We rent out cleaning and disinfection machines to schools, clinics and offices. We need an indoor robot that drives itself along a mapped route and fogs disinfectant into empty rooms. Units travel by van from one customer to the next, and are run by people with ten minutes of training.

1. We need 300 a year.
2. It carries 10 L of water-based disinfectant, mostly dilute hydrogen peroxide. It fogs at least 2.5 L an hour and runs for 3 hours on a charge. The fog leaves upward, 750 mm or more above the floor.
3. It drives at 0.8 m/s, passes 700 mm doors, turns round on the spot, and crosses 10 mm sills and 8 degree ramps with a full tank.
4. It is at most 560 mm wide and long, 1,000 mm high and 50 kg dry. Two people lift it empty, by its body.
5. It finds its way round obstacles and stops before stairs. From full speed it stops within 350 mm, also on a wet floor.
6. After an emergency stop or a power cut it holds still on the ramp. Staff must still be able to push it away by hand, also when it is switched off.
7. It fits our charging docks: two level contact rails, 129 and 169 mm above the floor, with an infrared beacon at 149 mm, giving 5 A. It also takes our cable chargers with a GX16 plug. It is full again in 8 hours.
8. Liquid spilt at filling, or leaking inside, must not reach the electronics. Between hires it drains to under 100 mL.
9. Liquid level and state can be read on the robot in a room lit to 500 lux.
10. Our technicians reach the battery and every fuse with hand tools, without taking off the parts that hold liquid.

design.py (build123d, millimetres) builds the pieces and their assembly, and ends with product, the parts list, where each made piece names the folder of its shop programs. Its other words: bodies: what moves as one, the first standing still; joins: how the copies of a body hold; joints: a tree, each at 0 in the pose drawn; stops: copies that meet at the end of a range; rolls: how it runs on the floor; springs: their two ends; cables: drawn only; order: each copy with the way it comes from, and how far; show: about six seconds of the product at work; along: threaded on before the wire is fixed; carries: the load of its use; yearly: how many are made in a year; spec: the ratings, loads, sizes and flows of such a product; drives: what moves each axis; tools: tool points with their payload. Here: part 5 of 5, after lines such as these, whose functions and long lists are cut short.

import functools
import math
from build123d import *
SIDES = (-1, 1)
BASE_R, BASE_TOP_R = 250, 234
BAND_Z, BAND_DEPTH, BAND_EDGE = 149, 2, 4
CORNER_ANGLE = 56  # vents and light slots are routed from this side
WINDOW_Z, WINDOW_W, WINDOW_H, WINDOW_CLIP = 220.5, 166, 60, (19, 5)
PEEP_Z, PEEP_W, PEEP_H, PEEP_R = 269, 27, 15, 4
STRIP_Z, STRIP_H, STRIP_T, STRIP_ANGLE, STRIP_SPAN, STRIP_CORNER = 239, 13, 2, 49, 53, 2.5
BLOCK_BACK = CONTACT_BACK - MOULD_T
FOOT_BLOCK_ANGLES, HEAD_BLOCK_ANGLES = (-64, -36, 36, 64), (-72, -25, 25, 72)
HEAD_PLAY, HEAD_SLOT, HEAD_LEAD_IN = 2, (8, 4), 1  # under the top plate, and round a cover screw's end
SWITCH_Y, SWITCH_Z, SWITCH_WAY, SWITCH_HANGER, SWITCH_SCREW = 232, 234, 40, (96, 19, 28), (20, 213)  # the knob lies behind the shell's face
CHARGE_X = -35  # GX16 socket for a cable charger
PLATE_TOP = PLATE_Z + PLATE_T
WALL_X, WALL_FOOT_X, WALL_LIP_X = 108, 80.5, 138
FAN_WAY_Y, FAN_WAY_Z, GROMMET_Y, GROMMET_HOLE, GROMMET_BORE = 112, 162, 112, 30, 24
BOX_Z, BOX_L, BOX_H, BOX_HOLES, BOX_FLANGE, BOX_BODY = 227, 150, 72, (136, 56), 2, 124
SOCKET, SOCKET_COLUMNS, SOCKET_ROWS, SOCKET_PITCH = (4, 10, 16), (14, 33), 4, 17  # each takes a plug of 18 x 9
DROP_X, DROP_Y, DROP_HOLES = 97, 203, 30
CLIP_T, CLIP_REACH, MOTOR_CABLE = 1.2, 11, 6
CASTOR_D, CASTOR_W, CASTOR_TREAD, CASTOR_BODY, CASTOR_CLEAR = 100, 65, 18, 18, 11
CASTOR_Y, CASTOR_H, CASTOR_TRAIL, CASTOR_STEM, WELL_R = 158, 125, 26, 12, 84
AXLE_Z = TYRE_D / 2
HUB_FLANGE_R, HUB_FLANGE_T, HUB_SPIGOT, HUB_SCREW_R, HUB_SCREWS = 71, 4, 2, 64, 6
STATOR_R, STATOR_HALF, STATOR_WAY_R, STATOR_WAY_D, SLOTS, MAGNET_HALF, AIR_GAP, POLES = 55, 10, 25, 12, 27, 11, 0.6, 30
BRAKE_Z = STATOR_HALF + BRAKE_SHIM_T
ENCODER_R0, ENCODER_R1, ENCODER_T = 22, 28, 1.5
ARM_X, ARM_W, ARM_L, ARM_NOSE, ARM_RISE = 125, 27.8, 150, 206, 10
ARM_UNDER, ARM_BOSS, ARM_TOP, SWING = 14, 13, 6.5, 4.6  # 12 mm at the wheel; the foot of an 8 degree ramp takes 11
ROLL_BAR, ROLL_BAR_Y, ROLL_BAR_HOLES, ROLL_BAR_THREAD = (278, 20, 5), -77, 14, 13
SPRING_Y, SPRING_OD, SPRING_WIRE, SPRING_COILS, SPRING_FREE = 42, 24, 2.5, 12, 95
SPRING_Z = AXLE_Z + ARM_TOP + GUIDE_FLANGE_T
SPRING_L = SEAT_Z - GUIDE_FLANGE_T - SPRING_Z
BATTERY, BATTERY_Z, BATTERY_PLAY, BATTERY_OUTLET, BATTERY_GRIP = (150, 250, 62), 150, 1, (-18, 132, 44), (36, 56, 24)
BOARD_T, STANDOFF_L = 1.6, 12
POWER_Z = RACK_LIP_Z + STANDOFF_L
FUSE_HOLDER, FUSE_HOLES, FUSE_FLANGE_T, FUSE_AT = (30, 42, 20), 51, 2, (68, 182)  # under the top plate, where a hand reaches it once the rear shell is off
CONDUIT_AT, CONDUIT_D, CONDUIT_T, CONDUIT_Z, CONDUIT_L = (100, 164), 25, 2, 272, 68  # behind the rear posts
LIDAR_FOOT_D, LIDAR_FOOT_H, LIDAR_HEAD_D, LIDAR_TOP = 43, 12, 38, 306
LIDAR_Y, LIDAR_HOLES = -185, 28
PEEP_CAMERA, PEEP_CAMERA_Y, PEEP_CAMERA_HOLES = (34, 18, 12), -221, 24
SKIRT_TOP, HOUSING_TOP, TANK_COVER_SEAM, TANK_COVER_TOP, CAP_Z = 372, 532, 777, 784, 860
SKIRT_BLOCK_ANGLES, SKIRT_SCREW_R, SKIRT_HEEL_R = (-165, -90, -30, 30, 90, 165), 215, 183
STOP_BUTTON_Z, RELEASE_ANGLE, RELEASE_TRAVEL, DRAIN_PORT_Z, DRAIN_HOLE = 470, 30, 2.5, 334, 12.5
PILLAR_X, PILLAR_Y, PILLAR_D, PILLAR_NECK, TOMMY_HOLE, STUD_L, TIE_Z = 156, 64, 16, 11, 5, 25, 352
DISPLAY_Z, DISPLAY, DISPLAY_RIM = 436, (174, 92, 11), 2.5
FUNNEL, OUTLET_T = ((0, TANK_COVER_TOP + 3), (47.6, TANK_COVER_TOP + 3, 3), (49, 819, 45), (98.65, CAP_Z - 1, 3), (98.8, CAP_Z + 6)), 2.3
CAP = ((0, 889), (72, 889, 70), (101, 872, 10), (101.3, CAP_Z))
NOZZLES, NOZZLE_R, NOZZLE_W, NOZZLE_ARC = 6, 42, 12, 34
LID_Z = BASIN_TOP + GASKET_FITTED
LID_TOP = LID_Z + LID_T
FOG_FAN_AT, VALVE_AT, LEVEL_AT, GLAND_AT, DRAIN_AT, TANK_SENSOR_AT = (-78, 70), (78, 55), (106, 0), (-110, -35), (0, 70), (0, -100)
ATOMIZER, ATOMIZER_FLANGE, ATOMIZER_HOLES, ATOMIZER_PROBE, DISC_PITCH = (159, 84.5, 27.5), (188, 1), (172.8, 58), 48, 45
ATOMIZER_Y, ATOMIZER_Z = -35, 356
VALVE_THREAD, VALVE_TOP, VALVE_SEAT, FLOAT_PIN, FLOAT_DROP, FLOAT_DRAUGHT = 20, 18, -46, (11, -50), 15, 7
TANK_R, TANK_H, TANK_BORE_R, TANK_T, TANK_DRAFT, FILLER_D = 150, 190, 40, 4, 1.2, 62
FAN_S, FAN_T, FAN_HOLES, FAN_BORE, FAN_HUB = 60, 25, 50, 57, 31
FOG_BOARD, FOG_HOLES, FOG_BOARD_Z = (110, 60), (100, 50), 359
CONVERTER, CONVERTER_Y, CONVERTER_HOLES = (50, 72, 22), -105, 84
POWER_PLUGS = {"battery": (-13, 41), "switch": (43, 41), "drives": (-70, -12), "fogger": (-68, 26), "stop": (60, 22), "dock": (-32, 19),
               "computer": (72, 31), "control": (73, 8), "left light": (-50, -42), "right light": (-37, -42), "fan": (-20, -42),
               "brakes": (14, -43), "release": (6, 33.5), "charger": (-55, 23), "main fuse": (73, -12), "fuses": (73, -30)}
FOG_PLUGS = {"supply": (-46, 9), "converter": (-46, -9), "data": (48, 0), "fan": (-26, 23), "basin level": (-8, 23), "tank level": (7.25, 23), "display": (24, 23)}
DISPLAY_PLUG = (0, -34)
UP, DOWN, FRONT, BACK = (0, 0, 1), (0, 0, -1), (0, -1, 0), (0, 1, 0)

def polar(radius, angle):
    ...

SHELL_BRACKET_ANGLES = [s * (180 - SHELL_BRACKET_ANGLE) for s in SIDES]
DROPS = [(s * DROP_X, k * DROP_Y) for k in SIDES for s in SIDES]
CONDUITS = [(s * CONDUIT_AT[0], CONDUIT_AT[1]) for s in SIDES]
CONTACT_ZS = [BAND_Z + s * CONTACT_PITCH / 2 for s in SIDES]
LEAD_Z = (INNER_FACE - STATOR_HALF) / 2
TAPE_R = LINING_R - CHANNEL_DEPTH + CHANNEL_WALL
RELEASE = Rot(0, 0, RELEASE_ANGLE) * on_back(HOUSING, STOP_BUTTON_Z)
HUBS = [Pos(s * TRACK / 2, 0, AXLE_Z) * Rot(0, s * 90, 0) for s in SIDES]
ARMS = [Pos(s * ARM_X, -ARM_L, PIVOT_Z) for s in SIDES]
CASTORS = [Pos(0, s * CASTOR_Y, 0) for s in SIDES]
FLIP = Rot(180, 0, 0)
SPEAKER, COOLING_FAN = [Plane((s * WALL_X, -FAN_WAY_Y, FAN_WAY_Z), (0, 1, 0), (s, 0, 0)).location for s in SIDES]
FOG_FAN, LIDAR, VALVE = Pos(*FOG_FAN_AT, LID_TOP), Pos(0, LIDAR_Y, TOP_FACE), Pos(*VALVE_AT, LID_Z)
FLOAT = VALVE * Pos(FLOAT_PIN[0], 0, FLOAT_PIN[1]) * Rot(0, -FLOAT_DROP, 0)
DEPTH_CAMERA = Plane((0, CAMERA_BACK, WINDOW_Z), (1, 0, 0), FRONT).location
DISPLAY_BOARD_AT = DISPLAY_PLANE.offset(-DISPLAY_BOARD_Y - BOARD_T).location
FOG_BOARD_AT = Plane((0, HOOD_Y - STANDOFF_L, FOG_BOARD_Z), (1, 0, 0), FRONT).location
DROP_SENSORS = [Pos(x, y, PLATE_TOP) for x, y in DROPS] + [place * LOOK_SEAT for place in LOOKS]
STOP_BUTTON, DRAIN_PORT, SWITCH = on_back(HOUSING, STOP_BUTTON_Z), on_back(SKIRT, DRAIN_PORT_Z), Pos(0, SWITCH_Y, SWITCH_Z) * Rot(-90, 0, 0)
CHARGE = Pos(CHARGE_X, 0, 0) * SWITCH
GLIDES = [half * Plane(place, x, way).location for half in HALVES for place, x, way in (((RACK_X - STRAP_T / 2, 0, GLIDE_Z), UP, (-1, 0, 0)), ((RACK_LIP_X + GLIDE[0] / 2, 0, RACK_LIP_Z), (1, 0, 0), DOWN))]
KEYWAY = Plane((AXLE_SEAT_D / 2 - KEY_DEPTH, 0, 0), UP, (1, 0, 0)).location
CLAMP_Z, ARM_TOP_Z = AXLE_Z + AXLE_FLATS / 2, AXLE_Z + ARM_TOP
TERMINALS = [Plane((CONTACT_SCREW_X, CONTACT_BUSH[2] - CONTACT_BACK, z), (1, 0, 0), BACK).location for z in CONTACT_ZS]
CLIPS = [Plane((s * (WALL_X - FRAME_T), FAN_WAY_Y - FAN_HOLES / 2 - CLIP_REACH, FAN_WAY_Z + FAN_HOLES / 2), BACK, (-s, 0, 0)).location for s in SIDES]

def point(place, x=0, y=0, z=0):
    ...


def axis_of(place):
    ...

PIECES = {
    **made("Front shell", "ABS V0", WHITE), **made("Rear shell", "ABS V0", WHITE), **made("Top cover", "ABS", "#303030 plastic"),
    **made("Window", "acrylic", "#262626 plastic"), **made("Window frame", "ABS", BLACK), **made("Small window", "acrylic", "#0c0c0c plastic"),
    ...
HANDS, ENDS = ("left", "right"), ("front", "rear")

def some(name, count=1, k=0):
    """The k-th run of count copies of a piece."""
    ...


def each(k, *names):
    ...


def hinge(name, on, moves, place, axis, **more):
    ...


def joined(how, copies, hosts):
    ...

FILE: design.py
BODIES = {"frame": ["Base plate-1"], "lidar head": ["Lidar head-1"], "cooling fan": ["Fan rotor-1"], "fog fan": ["Fan rotor-2"], "float": ["Float-1"],
          "stop button": ["Stop button head-1"], "main switch": ["Main switch knob-1"], "brake release": ["Release button knob-1"],
          "lid": each(0, "Tank lid", "Collar", "Chimney ring", "Funnel", "Cap") + some("Lid locator", 4)}
JOINTS, STOPS, SPRINGS, WHEELS = [], [], [], []
for k, (s, hand, end) in enumerate(zip(SIDES, HANDS, ENDS)):
    BODIES[f"{hand} arm"] = (each(k, "Swing arm", "Axle clamp", "Spring guide", "Guide screw", "Axle", "Axle liner", "Stator key", "Stator", "Encoder reader", "Brake", "Brake shim", "Bearing shim")
                             + [c for name in ("Pivot bush", "Clamp screw", "Roll bar screw", "Lead liner", "Windings", "Bearing inner ring") for c in some(name, 2, k)]
                             + some("Brake screw", 3, k) + each(2 * k, "Arm stop"))
    BODIES[f"{hand} wheel"] = (each(k, "Rim", "Magnet ring", "Tyre", "Inner hub cover", "Encoder ring", "Hub seal", "Outer hub cover", "Brake armature") + some("Bearing outer ring", 2, k)
                               + some("Inner hub screw", HUB_SCREWS, k) + some("Outer hub screw", HUB_SCREWS, k) + some("Armature screw", 3, k))
    BODIES[f"{end} castor"] = each(k, "Castor body")
    JOINTS += [hinge(f"{hand} arm", "frame", f"{hand} arm", point(ARMS[k]), (1, 0, 0), range=[-SWING, SWING]),
               hinge(f"{hand} wheel", f"{hand} arm", f"{hand} wheel", point(HUBS[k]), (1, 0, 0)),
               hinge(f"{end} swivel", "frame", f"{end} castor", point(CASTORS[k], z=CASTOR_H), UP)]
    STOPS += [{"joint": f"{hand} arm", "at": way * SWING, "between": [f"{piece}-{k + 1}", pad]} for way, piece, pad in zip((1, -1), ("Stop post", "Swing arm"), some("Arm stop", 2, k))]
    SPRINGS += [{"copy": f"Spring-{k + 1}", "from": [f"{hand} arm", (s * ARM_X, SPRING_Y, SPRING_Z)], "to": ["frame", (s * ARM_X, SPRING_Y, SPRING_Z + SPRING_L)]}]
    WHEELS += [[f"{hand} wheel", f"Tyre-{k + 1}"]]
    for side, name, wheel in zip(SIDES, HANDS, some("Castor wheel", 2, k)):
        BODIES[f"{end} {name} roller"] = [wheel]
        JOINTS += [hinge(f"{end} {name} roller", f"{end} castor", f"{end} {name} roller", point(CASTORS[k], side * (CASTOR_W - CASTOR_TREAD) / 2, CASTOR_TRAIL, CASTOR_D / 2), (1, 0, 0))]
        WHEELS += [[f"{end} {name} roller", wheel]]
SPRINGS += [{"copy": "Roll bar-1", "from": ["left arm", (-ARM_X, ROLL_BAR_Y, ARM_TOP_Z + ROLL_BAR[2] / 2)], "to": ["right arm", (ARM_X, ROLL_BAR_Y, ARM_TOP_Z + ROLL_BAR[2] / 2)]}]
JOINTS += [
    hinge("lidar", "frame", "lidar head", point(LIDAR, z=LIDAR_FOOT_H), UP),
    hinge("cooling fan", "frame", "cooling fan", point(COOLING_FAN), axis_of(COOLING_FAN)),
    hinge("fog fan", "frame", "fog fan", point(FOG_FAN), UP),
    hinge("float", "frame", "float", point(FLOAT), BACK, range=[0, FLOAT_DROP], holds_by="load"),
    hinge("main switch", "frame", "main switch", point(SWITCH), axis_of(SWITCH), range=[0, 90], holds_by=each(0, "Main switch", "Main switch knob")),
    {"name": "stop button", "type": "slide", "on": "frame", "moves": "stop button", "at": point(STOP_BUTTON, z=39), "axis": axis_of(STOP_BUTTON * FLIP), "range": [0, 5]},
    {"name": "brake release", "type": "slide", "on": "frame", "moves": "brake release", "at": point(RELEASE, z=2.3), "axis": axis_of(RELEASE * FLIP), "range": [0, RELEASE_TRAVEL]},
    {"name": "lid", "type": "slide", "on": "frame", "moves": "lid", "at": (0, 0, TANK_COVER_TOP), "axis": UP, "range": [0, 60], "loose": True},
]

# Every screw in a metal thread takes medium threadlocker. The bearings' inner rings slide on the axle, and the shim leaves them no end float.
JOINS = [
    *[join for name, count in (("Lip nut", 8), ("Seat nut", 4), ("Wall nut", 18)) for join in joined("press", some(name, count), some("Side wall", 2))],
    *joined("snap", some("Grommet", 4), some("Side wall", 2)), *joined("glue", some("Arm stop", 4), ["Swing arm-1", "Base plate-1", "Swing arm-2", "Base plate-1"]),
    *joined("press", some("Pivot dowel", 4), some("Pivot block", 2)), *joined("press", some("Shell bracket nut", 4), some("Shell bracket", 2)),
    *joined("press", some("Guide nut", 2), some("Spring seat", 2)), *joined("press", some("Hanger nut", 8), each(0, "Camera hanger", "Switch hanger") + some("Sensor hanger", 2)),
    *joined("press", some("Standoff", 8), each(0, "Battery tray", "Board hood")), *joined("press", some("Hood nut", 2), ["Board hood-1"]),

    *joined("press", some("Leg stud", 4) + some("Tray nut", 4), ["Battery tray-1"]), *joined("press", some("Sensor standoff", 2), ["Tank shelf-1"]),
    *joined("glue", some("Battery pad", 2), some("Battery stop", 2)), *joined("glue", some("Battery glide", 4), ["Battery tray-1"]),
    *joined("glue", each(0, "Shell seal", "Cover seal"), ["Top plate-1"]),
    *joined("press", some("Pivot bush", 4), some("Swing arm", 2)),  # bushes and shaft seals are sold oversize, and drawn at their seats' size
    *joined("glue", some("Stator", 2), some("Axle", 2)),  # retaining compound; the key carries the torque
    *joined("glue", some("Axle liner", 2), some("Axle", 2)), *joined("glue", some("Lead liner", 4), some("Axle", 2)), *joined("glue", some("Conduit", 2), ["Deck-1"]),
    *joined("glue", some("Encoder reader", 2), some("Stator", 2)), *joined("glue", some("Encoder ring", 2), some("Inner hub cover", 2)),
    *joined("press", some("Bearing outer ring", 4), [c for k in (0, 1) for c in each(k, "Inner hub cover", "Outer hub cover")]),
    *joined("glue", some("Magnet ring", 2), some("Rim", 2)), *joined("glue", some("Tyre", 2), some("Rim", 2)), *joined("press", some("Hub seal", 2), some("Inner hub cover", 2)),
    *joined("glue", some("Foot block", 4) + some("Head block", 4), ["Front shell-1"]),
    *joined("press", some("Foot insert", 4), some("Foot block", 4)), *joined("press", some("Skirt insert", 6), some("Skirt block", 6)),  # knurled and melted in
    *joined("glue", each(0, "Window frame", "Small window", "Contact block") + some("Light channel", 2), ["Front shell-1"]),
    *joined("glue", some("Lamp tape", 2), some("Light channel", 2)), *joined("glue", some("Light strip", 2), some("Light channel", 2)),
    *joined("glue", some("Skirt block", 6), ["Skirt-1"]), *joined("glue", some("Lid locator", 4) + ["Collar-1"], ["Tank lid-1"]),
    *joined("weld", ["Fog dome-1", "Air duct-1"], ["Basin lid-1"]), ["Chimney-1", "Fog dome-1", "weld"], ["Overflow pipe-1", "Basin-1", "weld"],  # hot-air welds
    *joined("weld", some("Tank peg", 3) + some("Tank handle", 2), ["Tank-1"]),  # hot-plate welds
    *[[f"{a}-1", f"{b}-1", "glue"] for a, b in (("Window", "Window frame"), ("Docking eye", "Contact block"), ("Spill pipe", "Drip tray"), ("Display window", "Display lens"),
                                                ("Display bezel", "Housing"), ("Display lens", "Display bezel"), ("Diffuser", "Display lens"), ("Light mask", "Display board"),
                                                ("Funnel", "Collar"), ("Cap", "Funnel"), ("Chimney ring", "Collar"))],
    *joined("tie", some("Cable tie", 4), some("Lower pillar", 4)),
    ["Tank-1", "Housing-1", "rests"], ["Filler plug-1", "Tank-1", "snap"],
    ["Duckbill-1", "Overflow pipe-1", "press"],
    *joined("press", 2 * ["Drain hose-1"], each(0, "Drain coupling", "Drain elbow")), *joined("crimp", some("Hose clip", 2), ["Drain hose-1"]),
]


# ---- Order of assembly

def put(copies, way=UP, travel=60):
    return {"put": [copies] if isinstance(copies, str) else copies, "from": way, "travel": travel}


def group(name, first, *steps):
    return {"group": name, "steps": [{"put": [first]}, *steps]}


def minus(way):
    return tuple(-v for v in way)


def drive_steps(k):
    """One hub wheel, built on the bench with its arm and pivot, and set on its dowels."""
    hand, out, inward = HANDS[k], (SIDES[k], 0, 0), (-SIDES[k], 0, 0)
    (inner_ring, outer_ring), (inner_race, outer_race), bushes = some("Bearing inner ring", 2, k), some("Bearing outer ring", 2, k), some("Pivot bush", 2, k)
    liners, keyed, (bump_pad, droop_pad) = some("Lead liner", 2, k), axis_of(HUBS[k] * KEYWAY), some("Arm stop", 2, k)
    return [
        group(f"{hand} pivot", *each(k, "Pivot block"), put(some("Pivot dowel", 2, k), DOWN)),
        group(f"{hand} rotor", *each(k, "Rim"), put(each(k, "Magnet ring"), out), put(each(k, "Tyre"), out)),
        group(f"{hand} inner cover", *each(k, "Inner hub cover"), put([inner_ring, inner_race], out), put(each(k, "Encoder ring"), out), put(each(k, "Hub seal"), inward)),
        group(f"{hand} outer cover", *each(k, "Outer hub cover"), put([outer_ring, outer_race], inward),
              put(each(k, "Brake armature"), inward), put(some("Armature screw", 3, k), inward)),
        group(f"{hand} hub", *each(k, "Axle"), put(each(k, "Axle liner"), inward), put(each(k, "Stator key") + liners[1:], keyed), put(liners[0], minus(keyed)),
              put(each(k, "Stator") + some("Windings", 2, k), out, 80), put(each(k, "Encoder reader"), inward),
              put(f"@{hand} inner cover", inward, 80), put(f"@{hand} rotor", out, 100), put(some("Inner hub screw", HUB_SCREWS, k), inward),
              put(each(k, "Brake shim"), out), put(each(k, "Brake"), out), put(some("Brake screw", 3, k), out), put(each(k, "Bearing shim"), out),
              put(f"@{hand} outer cover", out), put(some("Outer hub screw", HUB_SCREWS, k), out)),
        group(f"{hand} drive", *each(k, "Swing arm"), put(bushes[0], (-1, 0, 0)), put(bushes[1], (1, 0, 0)), put(each(k, "Spring guide")), put(each(k, "Guide screw")),
              put(f"@{hand} hub", UP, 120), put(each(k, "Axle clamp"), UP, 100), put(some("Clamp screw", 2, k), UP, 100), put(bump_pad),
              put(f"@{hand} pivot", out), put(each(k, "Pivot screw"), inward, 80)),
        put(droop_pad), put(f"@{hand} drive", UP, 200), put(some("Pivot block screw", 2, k), DOWN), put(each(k, "Spring"), UP, 100),
    ]


def wall_steps(k):
    hand, out, (*case_nuts, clip_nut) = HANDS[k], (SIDES[k], 0, 0), some("Wall nut", 9, k)
    return [
        group(f"{hand} wall", *each(k, "Side wall"), put(some("Lip nut", 4, k), DOWN, 30), put(some("Seat nut", 2, k) + case_nuts, minus(out)), put(clip_nut, out),
              put(some("Grommet", 2, k), out), put(each(k, "Cable clip"), minus(out)), put(each(k, "Clip screw"), minus(out))),
        put(f"@{hand} wall", UP, 250), put(some("Wall screw", 3, k), UP, 230),
        group(f"{hand} seat", *each(k, "Spring seat"), put(each(k, "Guide nut")), put(each(k + 2, "Spring guide"), DOWN), put(each(k + 2, "Guide screw"), DOWN),
              put(each(k, "Stop post"), DOWN), put(each(k, "Stop post screw"))),
        {"put": [f"@{hand} seat"], "path": [(0, 0, 70), (SIDES[k] * 150, 0, 0)]}, put(some("Seat screw", 2, k), out, 150),
        put(("Motor driver-1", "Computer-1")[k], out, 150), put(some("Case screw", 4, k), out, 150),
    ]


def block_steps(name, angles, insert):
    """Blocks take their inserts on the bench, and are bonded into their cover."""
    steps = []
    for i, angle in enumerate(angles):
        steps += [group(f"{name} {i + 1}", *each(i, name), put(each(i, insert))), put(f"@{name} {i + 1}", (*polar(-1, angle), 0), 40)]
    return steps


def stop_steps(k):
    way = (0, SIDES[k], 0)
    return [group(f"{ENDS[k]} stop", *each(k, "Battery stop"), put(each(k, "Battery pad"), minus(way))), put(f"@{ENDS[k]} stop", way, 130), put(some("Battery stop screw", 2, k), way, 130)]


def shell_bracket_steps(k):
    return [group(f"{HANDS[k]} shell bracket", *each(k, "Shell bracket"), put(some("Shell bracket nut", 2, k), (*polar(-1, SHELL_BRACKET_ANGLES[k]), 0))),
            put(f"@{HANDS[k]} shell bracket"), put(some("Shell bracket screw", 2, k), UP, 150)]


def look_group(k):
    back = axis_of(DROP_SENSORS[len(DROPS) + k])
    return group(f"{HANDS[k]} sensor", *each(k, "Sensor hanger"), put(some("Hanger nut", 2, 2 + k), DOWN, 12),
                 put(each(len(DROPS) + k, "Drop sensor"), back, 25), put(some("Drop sensor screw", 2, len(DROPS) + k), back, 25))


def light_steps(k):
    return [group(f"light {k + 1}", *each(k, "Light channel"), put(each(k, "Lamp tape"), (*polar(1, SIDES[k] * STRIP_ANGLE), 0))),
            put(f"@light {k + 1}", (*polar(-1, SIDES[k] * STRIP_ANGLE), 0)), put(each(k, "Light strip"), (*polar(1, SIDES[k] * CORNER_ANGLE), 0))]


def castor_steps(k):
    return [group(f"{ENDS[k]} bridge", *each(k, "Castor bridge"), put(each(k, "Castor stem", "Castor body") + some("Castor wheel", 2, k), DOWN, 120), put(each(k, "Castor nut"))),
            put(f"@{ENDS[k]} bridge", UP, 100), put(some("Bridge screw", 4, k), UP, 100)]


ORDER = [
    {"put": ["Base plate-1"]}, *castor_steps(0), *castor_steps(1),
    put("Drag lead-1", DOWN), put("Drag lead screw-1", DOWN), put(some("Drop sensor", 4)), put(some("Drop sensor screw", 8)),
    *drive_steps(0), *drive_steps(1), put("Roll bar-1", UP, 150), put(some("Roll bar screw", 4), UP, 150),
    group("rack", "Battery tray-1", put(some("Standoff", 4)), put(some("Leg stud", 4), UP, 90), put(some("Tray nut", 2), BACK, 30), put(some("Tray nut", 2, 1), FRONT, 30),
          put(some("Battery leg", 4), DOWN), *[put(each(i, "Battery glide"), axis_of(place), 20) for i, place in enumerate(GLIDES)]),
    put("@rack", UP, 200), put(some("Leg screw", 4), DOWN), *stop_steps(0), *wall_steps(0), *wall_steps(1),
    put("Speaker-1", (-1, 0, 0), 150), put(some("Speaker screw", 4), (-1, 0, 0), 150),
    put(each(0, "Fan frame", "Fan rotor"), (1, 0, 0), 150), put(some("Cooling fan screw", 4), (1, 0, 0), 150),
    *shell_bracket_steps(0), *shell_bracket_steps(1),
    put("Power board-1"), put(some("Board screw", 4)),
    group("camera", "Camera hanger-1", put(some("Hanger nut", 2), DOWN), put("Depth camera-1", FRONT), put(some("Depth camera screw", 2), BACK)),
    group("switch", "Switch hanger-1", put(some("Hanger nut", 2, 1), DOWN, 15), put(each(0, "Main switch", "Main switch knob"), BACK), put("Main switch nut-1", FRONT),
          put("Charging socket-1", BACK), put("Charging socket nut-1", FRONT)),
    look_group(0), look_group(1),
    group("top", "Top plate-1", put(some("Post", 4)), put(some("Post screw", 4), DOWN), put(each(0, "Lidar foot", "Lidar head")), put(some("Lidar screw", 2), DOWN),
          put("Dock camera-1", DOWN), put(some("Dock camera screw", 2)), put("Fuse holder-1", DOWN), put(some("Fuse holder screw", 2), DOWN),
          put("@camera", DOWN), put("@switch", DOWN),
          put("@left sensor", DOWN), put("@right sensor", DOWN), put(some("Hanger screw", 8)), {"put": ["Shell seal-1"], "in_place": "wound"}),
    put("@top", UP, 100), put(some("Top plate screw", 8)),
    group("contacts", "Contact block-1", put(some("Dock contact", 2), FRONT), put(some("Contact screw", 2), BACK), put(some("Contact bush", 2), BACK),
          put(some("Ring terminal", 2), BACK), put(some("Terminal screw", 2), BACK), put("Docking eye-1", BACK)),
    group("front shell", "Front shell-1", *block_steps("Foot block", FOOT_BLOCK_ANGLES, "Foot insert"),
          *[put(each(i, "Head block"), (*polar(-1, a), 0), 40) for i, a in enumerate(HEAD_BLOCK_ANGLES)],
          put("Window frame-1", BACK), put("Window-1", FRONT), put("Small window-1", BACK),
          put("@contacts", BACK), *light_steps(0), *light_steps(1)),
    {"put": ["@front shell"], "path": [(0, 0, HEAD_PLAY / 2), (0, -280, 0)]}, put(some("Shell washer", 4), DOWN), put(some("Shell screw", 4), DOWN),
    put("Cover seal-1"), put("Top cover-1"), put(some("Cover screw", 8)),

    group("hood", "Board hood-1", put(some("Standoff", 4, 1), BACK), put(some("Hood nut", 2), UP, 30), put("Fog board-1", FRONT), put(some("Board screw", 4, 1), FRONT)),
    group("skirt", "Skirt-1", *block_steps("Skirt block", SKIRT_BLOCK_ANGLES, "Skirt insert"),
          put("Drain coupling-1", axis_of(DRAIN_PORT)), put("Drain nut-1", minus(axis_of(DRAIN_PORT)))),
    group("deck", "Deck-1", put(some("Conduit", 2)), put(some("Pillar screw", 4), DOWN), put("@hood"), put(some("Hood screw", 2), DOWN),
          put("@skirt", UP, 100), put(some("Skirt washer", 6), DOWN), put(some("Skirt screw", 6), DOWN)),
    put("@deck"), put(some("Deck screw", 4), UP, 90),
    group("tray", "Drip tray-1", put("Spill pipe-1", DOWN)), put("@tray", UP, 360), put(some("Tray seal", 4), UP, 80), put(some("Lower pillar", 4), UP, 80),
    {"put": some("Cable tie", 4), "in_place": "tied"},
    put("Battery-1", BACK, 400), *stop_steps(1), put("Rear shell-1", BACK, 280),  # the harness is plugged in first, the battery last
    *[put(some("Rear shell screw", 2, k), (*polar(1, a), 0)) for k, a in enumerate(SHELL_BRACKET_ANGLES)],
    put("Basin ring-1"), put(some("Pillar stud", 4)), put(some("Upper pillar", 4)),
    group("basin", "Basin-1", put("Overflow pipe-1", UP, 140), put("Duckbill-1", DOWN), put("Drain elbow-1", DOWN), put("Drain screw-1", UP, 150),
          put("Basin gasket-1"), put(some("Gasket spacer", 8))),
    put("@basin", UP, 220),
    *[{"put": copies, "in_place": "threaded"} for copies in (["Drain hose-1"], some("Hose clip", 2))],  # clamped on the elbow first, then bent onto the coupling in plain view
    group("atomizer", "Atomizer-1", put(some("Hanger rod", 4)), put(some("Atomizer screw", 4), DOWN)),
    group("socket", "Valve socket-1", put("Valve pin-1", DOWN)),
    group("fogger", "Basin lid-1", put(["Fog dome-1", "Air duct-1"]), put("Chimney-1"), put("Level switch-1", DOWN, 100), put("Gland-1"),
          put("@atomizer", DOWN, 120), put(some("Seal washer", 4)), put(some("Rod screw", 4)),
          put(each(0, "Float valve", "Float"), DOWN), put("@socket"),
          put(each(1, "Fan frame", "Fan rotor")), put(some("Fog fan screw", 4)), put("Converter-1"), put(some("Converter screw", 2))),
    put("@fogger", UP, 200), put(some("Basin screw", 8)),
    group("shelf", "Tank shelf-1", put(some("Sensor standoff", 2)), put("Tank sensor-1", DOWN),
          *[put(some(name, 2), DOWN) for name in ("Sensor spring", "Sensor washer", "Tank sensor screw")]), put("@shelf", UP, 280),
    group("lens", "Display lens-1", put("Diffuser-1", BACK), put("Display window-1", FRONT)),
    group("lamps", "Display board-1", put("Light mask-1", FRONT)),
    group("display", "Display bezel-1", put("@lens", FRONT), put("@lamps", BACK), put(some("Display screw", 4), BACK)),
    group("housing", "Housing-1", put("@display", BACK), put(each(0, "Stop button", "Stop button head"), axis_of(STOP_BUTTON)),
          put("Stop button nut-1", minus(axis_of(STOP_BUTTON))), put("Stop button contacts-1", minus(axis_of(STOP_BUTTON))),
          put(each(0, "Release button", "Release button knob"), axis_of(RELEASE)), put("Release button nut-1", minus(axis_of(RELEASE)))),
    put("@housing", UP, 450), put("Tank cover-1", UP, 260), put(some("Cover washer", 4), UP, 260), put(some("Tank cover screw", 4), UP, 280),
    group("tank", "Tank-1", put(some("Tank peg", 3), DOWN), put(some("Tank handle", 2)), put(each(0, "Tank valve", "Tank poppet"), UP, 240), put("Valve nut-1", DOWN),
          put("Valve ring-1", DOWN), put("Filler plug-1")), put("@tank", UP, 320),
    group("collar", "Collar-1", put("Chimney ring-1", DOWN)),
    group("lid", "Tank lid-1", put(some("Lid locator", 4), DOWN), put("@collar"), put("Funnel-1"), put("Cap-1")), put("@lid"),
]


# ---- Harness

def cable(d, *corners, finish="black rubber", first="frame", rest="frame"):
    """A cable along corners that are rounded to three diameters; first and rest are the bodies that its runs lie on."""
    points = [Vector(*c) for c in corners]
    runs = [(b - a).normalized() for a, b in zip(points, points[1:])]
    through = [[first, tuple(points[0]), tuple(runs[0])]]
    for i, (corner, a, b) in enumerate(zip(points[1:], runs, runs[1:])):
        back = max(3.05 * d * math.tan(math.radians(a.get_angle(b) / 2)), d)
        through += [[rest if i else first, tuple(corner - a * back), tuple(a)], [rest, tuple(corner + b * back), tuple(b)]]
    return {"d": d, "finish": finish, "through": through + [[rest, tuple(points[-1]), tuple(runs[-1])]]}


def pair(d, pins, apart, *corners):
    """A red and a black wire from the two pins of a plug."""
    shifts = [Vector(pins), Vector(pins) + Vector(0, 0, apart[2])] + [Vector(apart)] * len(corners)
    return [cable(d, *[Vector(c) + shift * s for c, shift in zip(corners, shifts)], finish=finish) for s, finish in ((1, "red rubber"), (-1, "black rubber"))]


def power_plug(name, z):
    return (*POWER_PLUGS[name], POWER_Z + BOARD_T), (*POWER_PLUGS[name], z)


def fog_plug(name, reach):
    return [point(FOG_BOARD_AT, *FOG_PLUGS[name], z) for z in (BOARD_T, BOARD_T + reach)]


def drip_loop(name, reach, x, top):
    """From a plug of the fog board round the hood's side, down below the plug, and up in front of the basin."""
    plug, out = fog_plug(name, reach)
    return plug, out, (x, *out[1:]), (x, LOOP_Y, LOOP_Z), (x, LOOP_Y, top)


SOCKET_Y, (NEAR_LANE, FAR_LANE) = BOX_BODY / 2, [WALL_X + column for column in SOCKET_COLUMNS]
ROW_ZS = [BOX_Z + (k - (SOCKET_ROWS - 1) / 2) * SOCKET_PITCH for k in range(SOCKET_ROWS)]
MOTOR_LANE, TIED_LANE, LOOP_Y, LOOP_Z, OUTLET_Z = 92, PILLAR_X + PILLAR_D / 2 + 3, -132, 330, BATTERY_Z + BATTERY_OUTLET[2]


def to_socket(lane, row, y):
    """Along a case's side to one socket; y says from where, and at which end."""
    return (lane, y, ROW_ZS[row]), (lane, math.copysign(SOCKET_Y, y), ROW_ZS[row])


def through_wall(s, end, row):
    return (s * 76, end * GROMMET_Y, ROW_ZS[row]), *to_socket(s * NEAR_LANE, row, end * GROMMET_Y)


def hub_cables(k):
    """Out of the axle, up through the clip and across to the driver. The sheath ends in the axle: the phases leave it on one side, sensor and brake leads on the other."""
    s, arm, hub, row = SIDES[k], f"{HANDS[k]} arm", HUBS[k], k + 1
    x, y, _ = point(CLIPS[k], z=MOTOR_CABLE / 2 + CLIP_T)
    bare = LEAD_Z - 10
    phases = [(1.8, ((u, v, bare), (u, v, LEAD_Z + z), (37, v, LEAD_Z + z))) for u, v, z in ((0.3, -1, 1.2), (0.3, 1, 1.2), (1.8, 0, -0.4))]
    sensors = (2, ((-1.5, 1.1, bare), (-1.5, 1.1, LEAD_Z), (-ENCODER_R0, 1.1, LEAD_Z)))
    brake = (1.5, ((-1.4, -1.1, bare), (-1.4, -1.1, LEAD_Z), (-17, -1.1, LEAD_Z), (-17, -15, LEAD_Z), (0, -STATOR_WAY_R, LEAD_Z), (0, -STATOR_WAY_R, BRAKE_Z)))
    across = [(x, y, ROW_ZS[1]), (-58, y - 2, ROW_ZS[1]), (-58, GROMMET_Y, ROW_ZS[1])] if s < 0 else [(x, y, 223), (30, 90, 223), (-20, GROMMET_Y, ROW_ZS[2])]
    return [cable(MOTOR_CABLE, point(hub, z=bare), (s * MOTOR_LANE, 0, AXLE_Z), (s * MOTOR_LANE, 0, 135), (x, y, 150), *across, *to_socket(-NEAR_LANE, row, GROMMET_Y), first=arm),
            *[cable(d, *[point(hub, *c) for c in corners], first=arm, rest=arm) for d, corners in (*phases, sensors, brake)]]


def floor_cables(end):
    """From the left floor sensor to the right one, and the start of the lead from there."""
    y, top = end * DROP_Y, PLATE_TOP + 14
    return cable(3, (-DROP_X, y, top), (-DROP_X, y, 112), (DROP_X - 5, y, 112), (DROP_X - 5, y, top)), ((DROP_X + 5, y, top), (DROP_X + 5, y, ROW_ZS[0]))


def climb(k, dx, z, top):
    x, y = CONDUITS[k]
    return (x + dx, y, z), (x + dx, y, top)


def tied(s):
    """Along the two lower pillars of one side, through their ties."""
    return [(s * x, y, TIE_Z) for x, y in ((150, 112), (TIED_LANE, 88), (TIED_LANE, -88), (150, -112))]


def look_lead(k, x, z=14):
    return point(DROP_SENSORS[len(DROPS) + k], x, 0, z)


(FRONT_CHAIN, FRONT_LEAD), (REAR_CHAIN, REAR_LEAD) = floor_cables(-1), floor_cables(1)

# Rails
#   21 to 29.4 V battery, 30 A fuse F1, main switch: feeds the two rails below
#     the dock, or a cable charger in the rear socket, charges it with 5 A through a diode each and 10 A fuse F3, also when it is flat or switched off; the diodes keep both dead
#   26 V behind the stop relays K1 and K2 in series, 19 A peak: motor driver (5 A a wheel, 12 A peak in all) and, by 10 A fuse F2, the fog board (6 A)
#     a chopper holds this rail under 31.2 V with 6.8 ohm (4.6 A, against the 2.3 A that the motors give back down the ramp), and a TVS takes the spikes
#   26 V behind 2 A fuse F4: two of the power board's 12 V converters
#   12 V, 1.6 A, from the power board: computer, which gives 5 V to lidar, cameras, docking eye and six drop sensors, and drives the speaker
#   12 V, 0.65 A, from the power board: relay coils (0.21 A), the driver's enable, strip lights (0.25 A), cooling fan (0.17 A)
#   12 V, 1.7 A, from the power board's third converter behind changeover relay K4 and 2 A fuse F6: the two brakes, by way of the driver's motor sockets
#   48 V, 2.8 A, from the converter on the basin's lid: atomizer, which the fog board rests for 10 s in every minute
#   12 V, 0.17 A and 5 V, 0.2 A, from the fog board: fog fan; its controller, both level sensors and the display board
# One closed contact of the stop button feeds the coil of K1 and the driver's enable, the other the coils of K2, K3 and K4. So either one alone takes the torque off and shuts the brakes.
# K1 holds itself, so after a stop it waits for a new START. START also closes K3, which fills the drives' capacitors through 22 ohm before RUN closes K2.
# BRAKES closes K4 once the driver holds the wheels. The computer reads the voltage after K1 and K2, and won't start if one has welded.
# At rest, K4 joins the brakes to the release button, which is fed straight from the battery by its own 2 A fuse F5. While it is held, the robot can be wheeled:
# stopped, switched off, with F1 blown or the computer dead. The computer shuts down at 23 V, which leaves an hour of release; after that, the rear socket feeds it.
# Each hub's three phases, Hall sensors, encoder and brake reach the motor driver in one cable through its axle; its plug stays outside.
# The drop sensors are chained in pairs: ahead, front floor and rear floor. Conduits (bore 21) and grommets (24) pass every plug.
# The cables of the display and of both buttons hang in loops, so that the housing lifts far enough to unplug them.
CABLES = [
    *pair(4, (3.6, 0, 0), (2.5, 0, 0), *power_plug("battery", 252), *[(BATTERY_OUTLET[0], BATTERY_OUTLET[1] + dy, z) for dy, z in ((16, 252), (16, OUTLET_Z), (0, OUTLET_Z))]),
    *pair(3, (2.5, 0, 0), (2, 0, 0), *power_plug("charger", 252), (-48, 150, 252), (CHARGE_X, 185, SWITCH_Z), point(CHARGE, z=-16)),
    *pair(4, (3.6, 0, 0), (3, 0, 0), *power_plug("switch", 252), (43, 120, 252), (0, 160, SWITCH_Z), point(SWITCH, z=-36)),
    *[{**wire, "finish": "red rubber"} for wire in pair(4, (0, -3.6, 0), (0, 0, 3), *power_plug("main fuse", 249), (88, 12, 249), (88, 118, 249), (72, 142, 260),
                                                        (72, FUSE_AT[1] - FUSE_HOLDER[1] / 2, 260))],  # to F1 and back
    cable(6, *power_plug("fuses", 250), (96, 0, 250), (96, 122, 250), (79, 146, 262), (79, FUSE_AT[1] - FUSE_HOLDER[1] / 2, 262), finish="red rubber"),  # F2 to F6, ten cores
    *pair(4, (0, 3.6, 0), (0, 0, 2.3), *power_plug("drives", 254), *[(x, -GROMMET_Y, BOX_Z + 4) for x in (-70, -NEAR_LANE)], (-NEAR_LANE, -SOCKET_Y, ROW_ZS[2])),
    *hub_cables(0), *hub_cables(1),
    cable(3.5, *through_wall(1, -1, 1)[:0:-1], *through_wall(-1, -1, 1)[1:], finish="blue rubber"),  # CAN
    cable(4, *power_plug("brakes", 246), (14, -95, 246), (-80, -GROMMET_Y - 7, 224), (-140, -GROMMET_Y - 7, 224), *to_socket(-NEAR_LANE, 0, -90), finish="yellow rubber"),  # enable and brakes
    cable(3.5, *power_plug("computer", 250), (72, 75, 250), *through_wall(1, 1, 1), finish="red rubber"),
    cable(4.5, *power_plug("control", 256), (80, 70, 256), *through_wall(1, 1, 2), finish="grey rubber"),
    *[cable(3, *[Vector(*c) + Vector(-s * 2.5, 0, 0) for c in power_plug("dock", 258)], (-s * 2.5, -120, 258), (31 - s * 2, -140, 200), (31 - s * 2, -204 - s * 3, z + 22), (31, -204 - s * 3, z),
            point(place, 9, 0, 9), finish=finish) for s, z, place, finish in zip(SIDES, CONTACT_ZS, TERMINALS, ("black rubber", "red rubber"))],
    *[cable(3, *power_plug(f"{hand} light", 264), (s * 70, -165, 264), (s * 135, -165, 262), (*polar(215, s * STRIP_ANGLE), STRIP_Z), (*polar(TAPE_R, s * STRIP_ANGLE), STRIP_Z))
      for s, hand in zip(SIDES, HANDS)],
    cable(2.5, *power_plug("fan", 246), (-20, -122, 246), (-10, -152, 174), (120, -158, 174), (120, -FAN_WAY_Y - FAN_S / 2, 174)),
    cable(3, point(LIDAR), (0, LIDAR_Y, ROW_ZS[3]), (60, -156, ROW_ZS[3]), *to_socket(NEAR_LANE, 3, -156)),
    cable(3, (-8, PEEP_CAMERA_Y + PEEP_CAMERA[1] / 2, PEEP_Z - 3), (-8, -197, PEEP_Z - 3), (24, -195, 258), (70, -168, ROW_ZS[3]), *to_socket(FAR_LANE, 3, -168)),
    cable(4, point(DEPTH_CAMERA), (0, -178, WINDOW_Z), *to_socket(FAR_LANE, 1, -172)),
    cable(3, (0, 5 - BLOCK_BACK, BAND_Z), (0, -200, BAND_Z), (0, -195, 185), (70, -164, ROW_ZS[0]), *to_socket(NEAR_LANE, 0, -164)),
    cable(3, point(SPEAKER, -18, z=-19), point(SPEAKER, -48, z=-19), (-45, -160, ROW_ZS[2]), *to_socket(NEAR_LANE, 2, -160)),
    FRONT_CHAIN, cable(3, *FRONT_LEAD, *to_socket(FAR_LANE, 0, -150)),
    REAR_CHAIN, cable(3, *REAR_LEAD, *to_socket(FAR_LANE, 0, 120)),
    cable(3, look_lead(0, 4), look_lead(0, 4, 26), look_lead(1, 4, 26), look_lead(1, 4)),
    cable(3, look_lead(1, -4), look_lead(1, -4, 36), (100, -172, ROW_ZS[2]), *to_socket(FAR_LANE, 2, -166)),
    cable(6, *power_plug("fogger", 253), (-66, 130, 253), *climb(0, 0, 253, 364), *tied(-1), (-90, -150, 342), (-82, -178, 368), *fog_plug("supply", 23)[::-1], finish="red rubber"),
    cable(4.5, *power_plug("stop", 261), (60, 130, 258), *climb(1, -4, 258, 380), (-70, 142, 380), (-70, 142, 415), (0, 142, 415), (0, 142, STOP_BUTTON_Z),
          point(STOP_BUTTON, z=-47), finish="yellow rubber"),
    cable(3, *power_plug("release", 262), (-60, 120, 262), *climb(0, 6, 262, 400), (-125, 140, 400), (-125, 140, 440), point(RELEASE, y=30, z=-52), point(RELEASE, z=-52), point(RELEASE, z=-33)),
    cable(4, *to_socket(FAR_LANE, 3, CONDUIT_AT[1])[::-1], *climb(1, 4, ROW_ZS[3], 360), *tied(1), (100, -150, 346), (80, -178, FOG_BOARD_Z), *fog_plug("data", 23)[::-1], finish="blue rubber"),
    cable(5, *fog_plug("converter", 22), (-77, -177, 350), (-77, LOOP_Y, 338), (-77, LOOP_Y, 493), (-58, CONVERTER_Y - 12, 493), (-CONVERTER[1] / 2, CONVERTER_Y - 12, 493), finish="red rubber"),
    cable(5, (-CONVERTER[1] / 2, CONVERTER_Y + 12, 493), (-62, CONVERTER_Y + 12, 493), (-92, -78, 520), (*GLAND_AT, 520), (*GLAND_AT, ATOMIZER_Z + ATOMIZER[2] / 2),
          (-ATOMIZER[0] / 2 - 11, ATOMIZER_Y, ATOMIZER_Z + ATOMIZER[2] / 2)),
    cable(2.5, *drip_loop("fan", 18, -66, 500), (-86, -100, 500), (-86, FOG_FAN_AT[1] - FAN_S / 2, 500)),
    cable(3, *drip_loop("basin level", 24, 82, 508), (LEVEL_AT[0], -90, 508), (*LEVEL_AT, 508), (*LEVEL_AT, LID_TOP + 2)),
    cable(3, *drip_loop("tank level", 20, 74, 514), (0, LOOP_Y, 514), (0, TANK_SENSOR_AT[1] - 9, 514)),
    cable(4, *drip_loop("display", 15, 66, 430), (0, -150, 430), (0, -150, DISPLAY_Z + DISPLAY_PLUG[1]), point(DISPLAY_BOARD_AT, *DISPLAY_PLUG), finish="grey rubber"),
]

product = {
    "name": "Autonomous disinfection fogging robot",
    "yearly": 300,
    "pieces": PIECES,
    "bodies": BODIES,
    "joins": JOINS,
    "joints": JOINTS,
    "stops": STOPS,
    "springs": SPRINGS,
    "rolls": {"along": FRONT, "wheels": WHEELS},
    "drives": [
        *[{"joint": f"{hand} wheel", "by": each(k, "Stator", "Magnet ring"), "rated": 5, "peak": 13, "speed": 540, "brake": True} for k, hand in enumerate(HANDS)],
        {"joint": "lidar", "by": each(0, "Lidar foot", "Lidar head"), "rated": 0.002, "peak": 0.005, "speed": 3600},
        *[{"joint": name, "by": each(k, "Fan frame", "Fan rotor"), "rated": 0.002, "peak": 0.004, "speed": 27000} for k, name in enumerate(("cooling fan", "fog fan"))],
    ],
    "tools": [{"on": "Tank-1", "at": (0, 0, HOUSING_TOP + TANK_H / 2), "payload_kg": 10}],
    "carries": [{"on": ["Tank-1"], "newtons": 100}],
    "cables": CABLES,
    "order": ORDER,
    "show": [
        {"light": True, "move": {"lidar": 720, "float": FLOAT_DROP}, "seconds": 1},
        {"move": {"roll": 700, "lidar": 2160, "fog fan": 2880, "cooling fan": 2880}, "seconds": 2.5, "steady": True},
        {"move": {"left arm": 4, "right arm": 4, "lidar": 2520, "fog fan": 3600}, "seconds": 0.5},
        {"move": {"left arm": 0, "right arm": 0, "front swivel": 180, "rear swivel": 180, "lidar": 2880, "fog fan": 4320}, "seconds": 0.7},
        {"move": {"roll": 0, "lidar": 3960, "fog fan": 6480, "cooling fan": 5760}, "seconds": 2, "steady": True},
    ],
    "spec": {
        "grams": 45000,
        "size": [2 * BASE_R, 2 * BASE_R, CAP[0][1]],
        "volts": 25.9, "watts": 225, "run_hours": 3,
        "flows": [
            {"of": "water", "bar": 0.03, "in": (*VALVE_AT, HOUSING_TOP + TANK_T + 1), "out": point(VALVE, z=VALVE_SEAT - 12, x=-12, y=10), "open": {"float": 0}, "shut": {"float": FLOAT_DROP}, "bore": 2},
            {"of": "air", "bar": 0.001, "in": (*FOG_FAN_AT, LID_Z), "out": (*polar(NOZZLE_R, 90 + NOZZLE_ARC / 2), CAP[0][1] - OUTLET_T / 2), "bore": 10},
        ],
    },
}
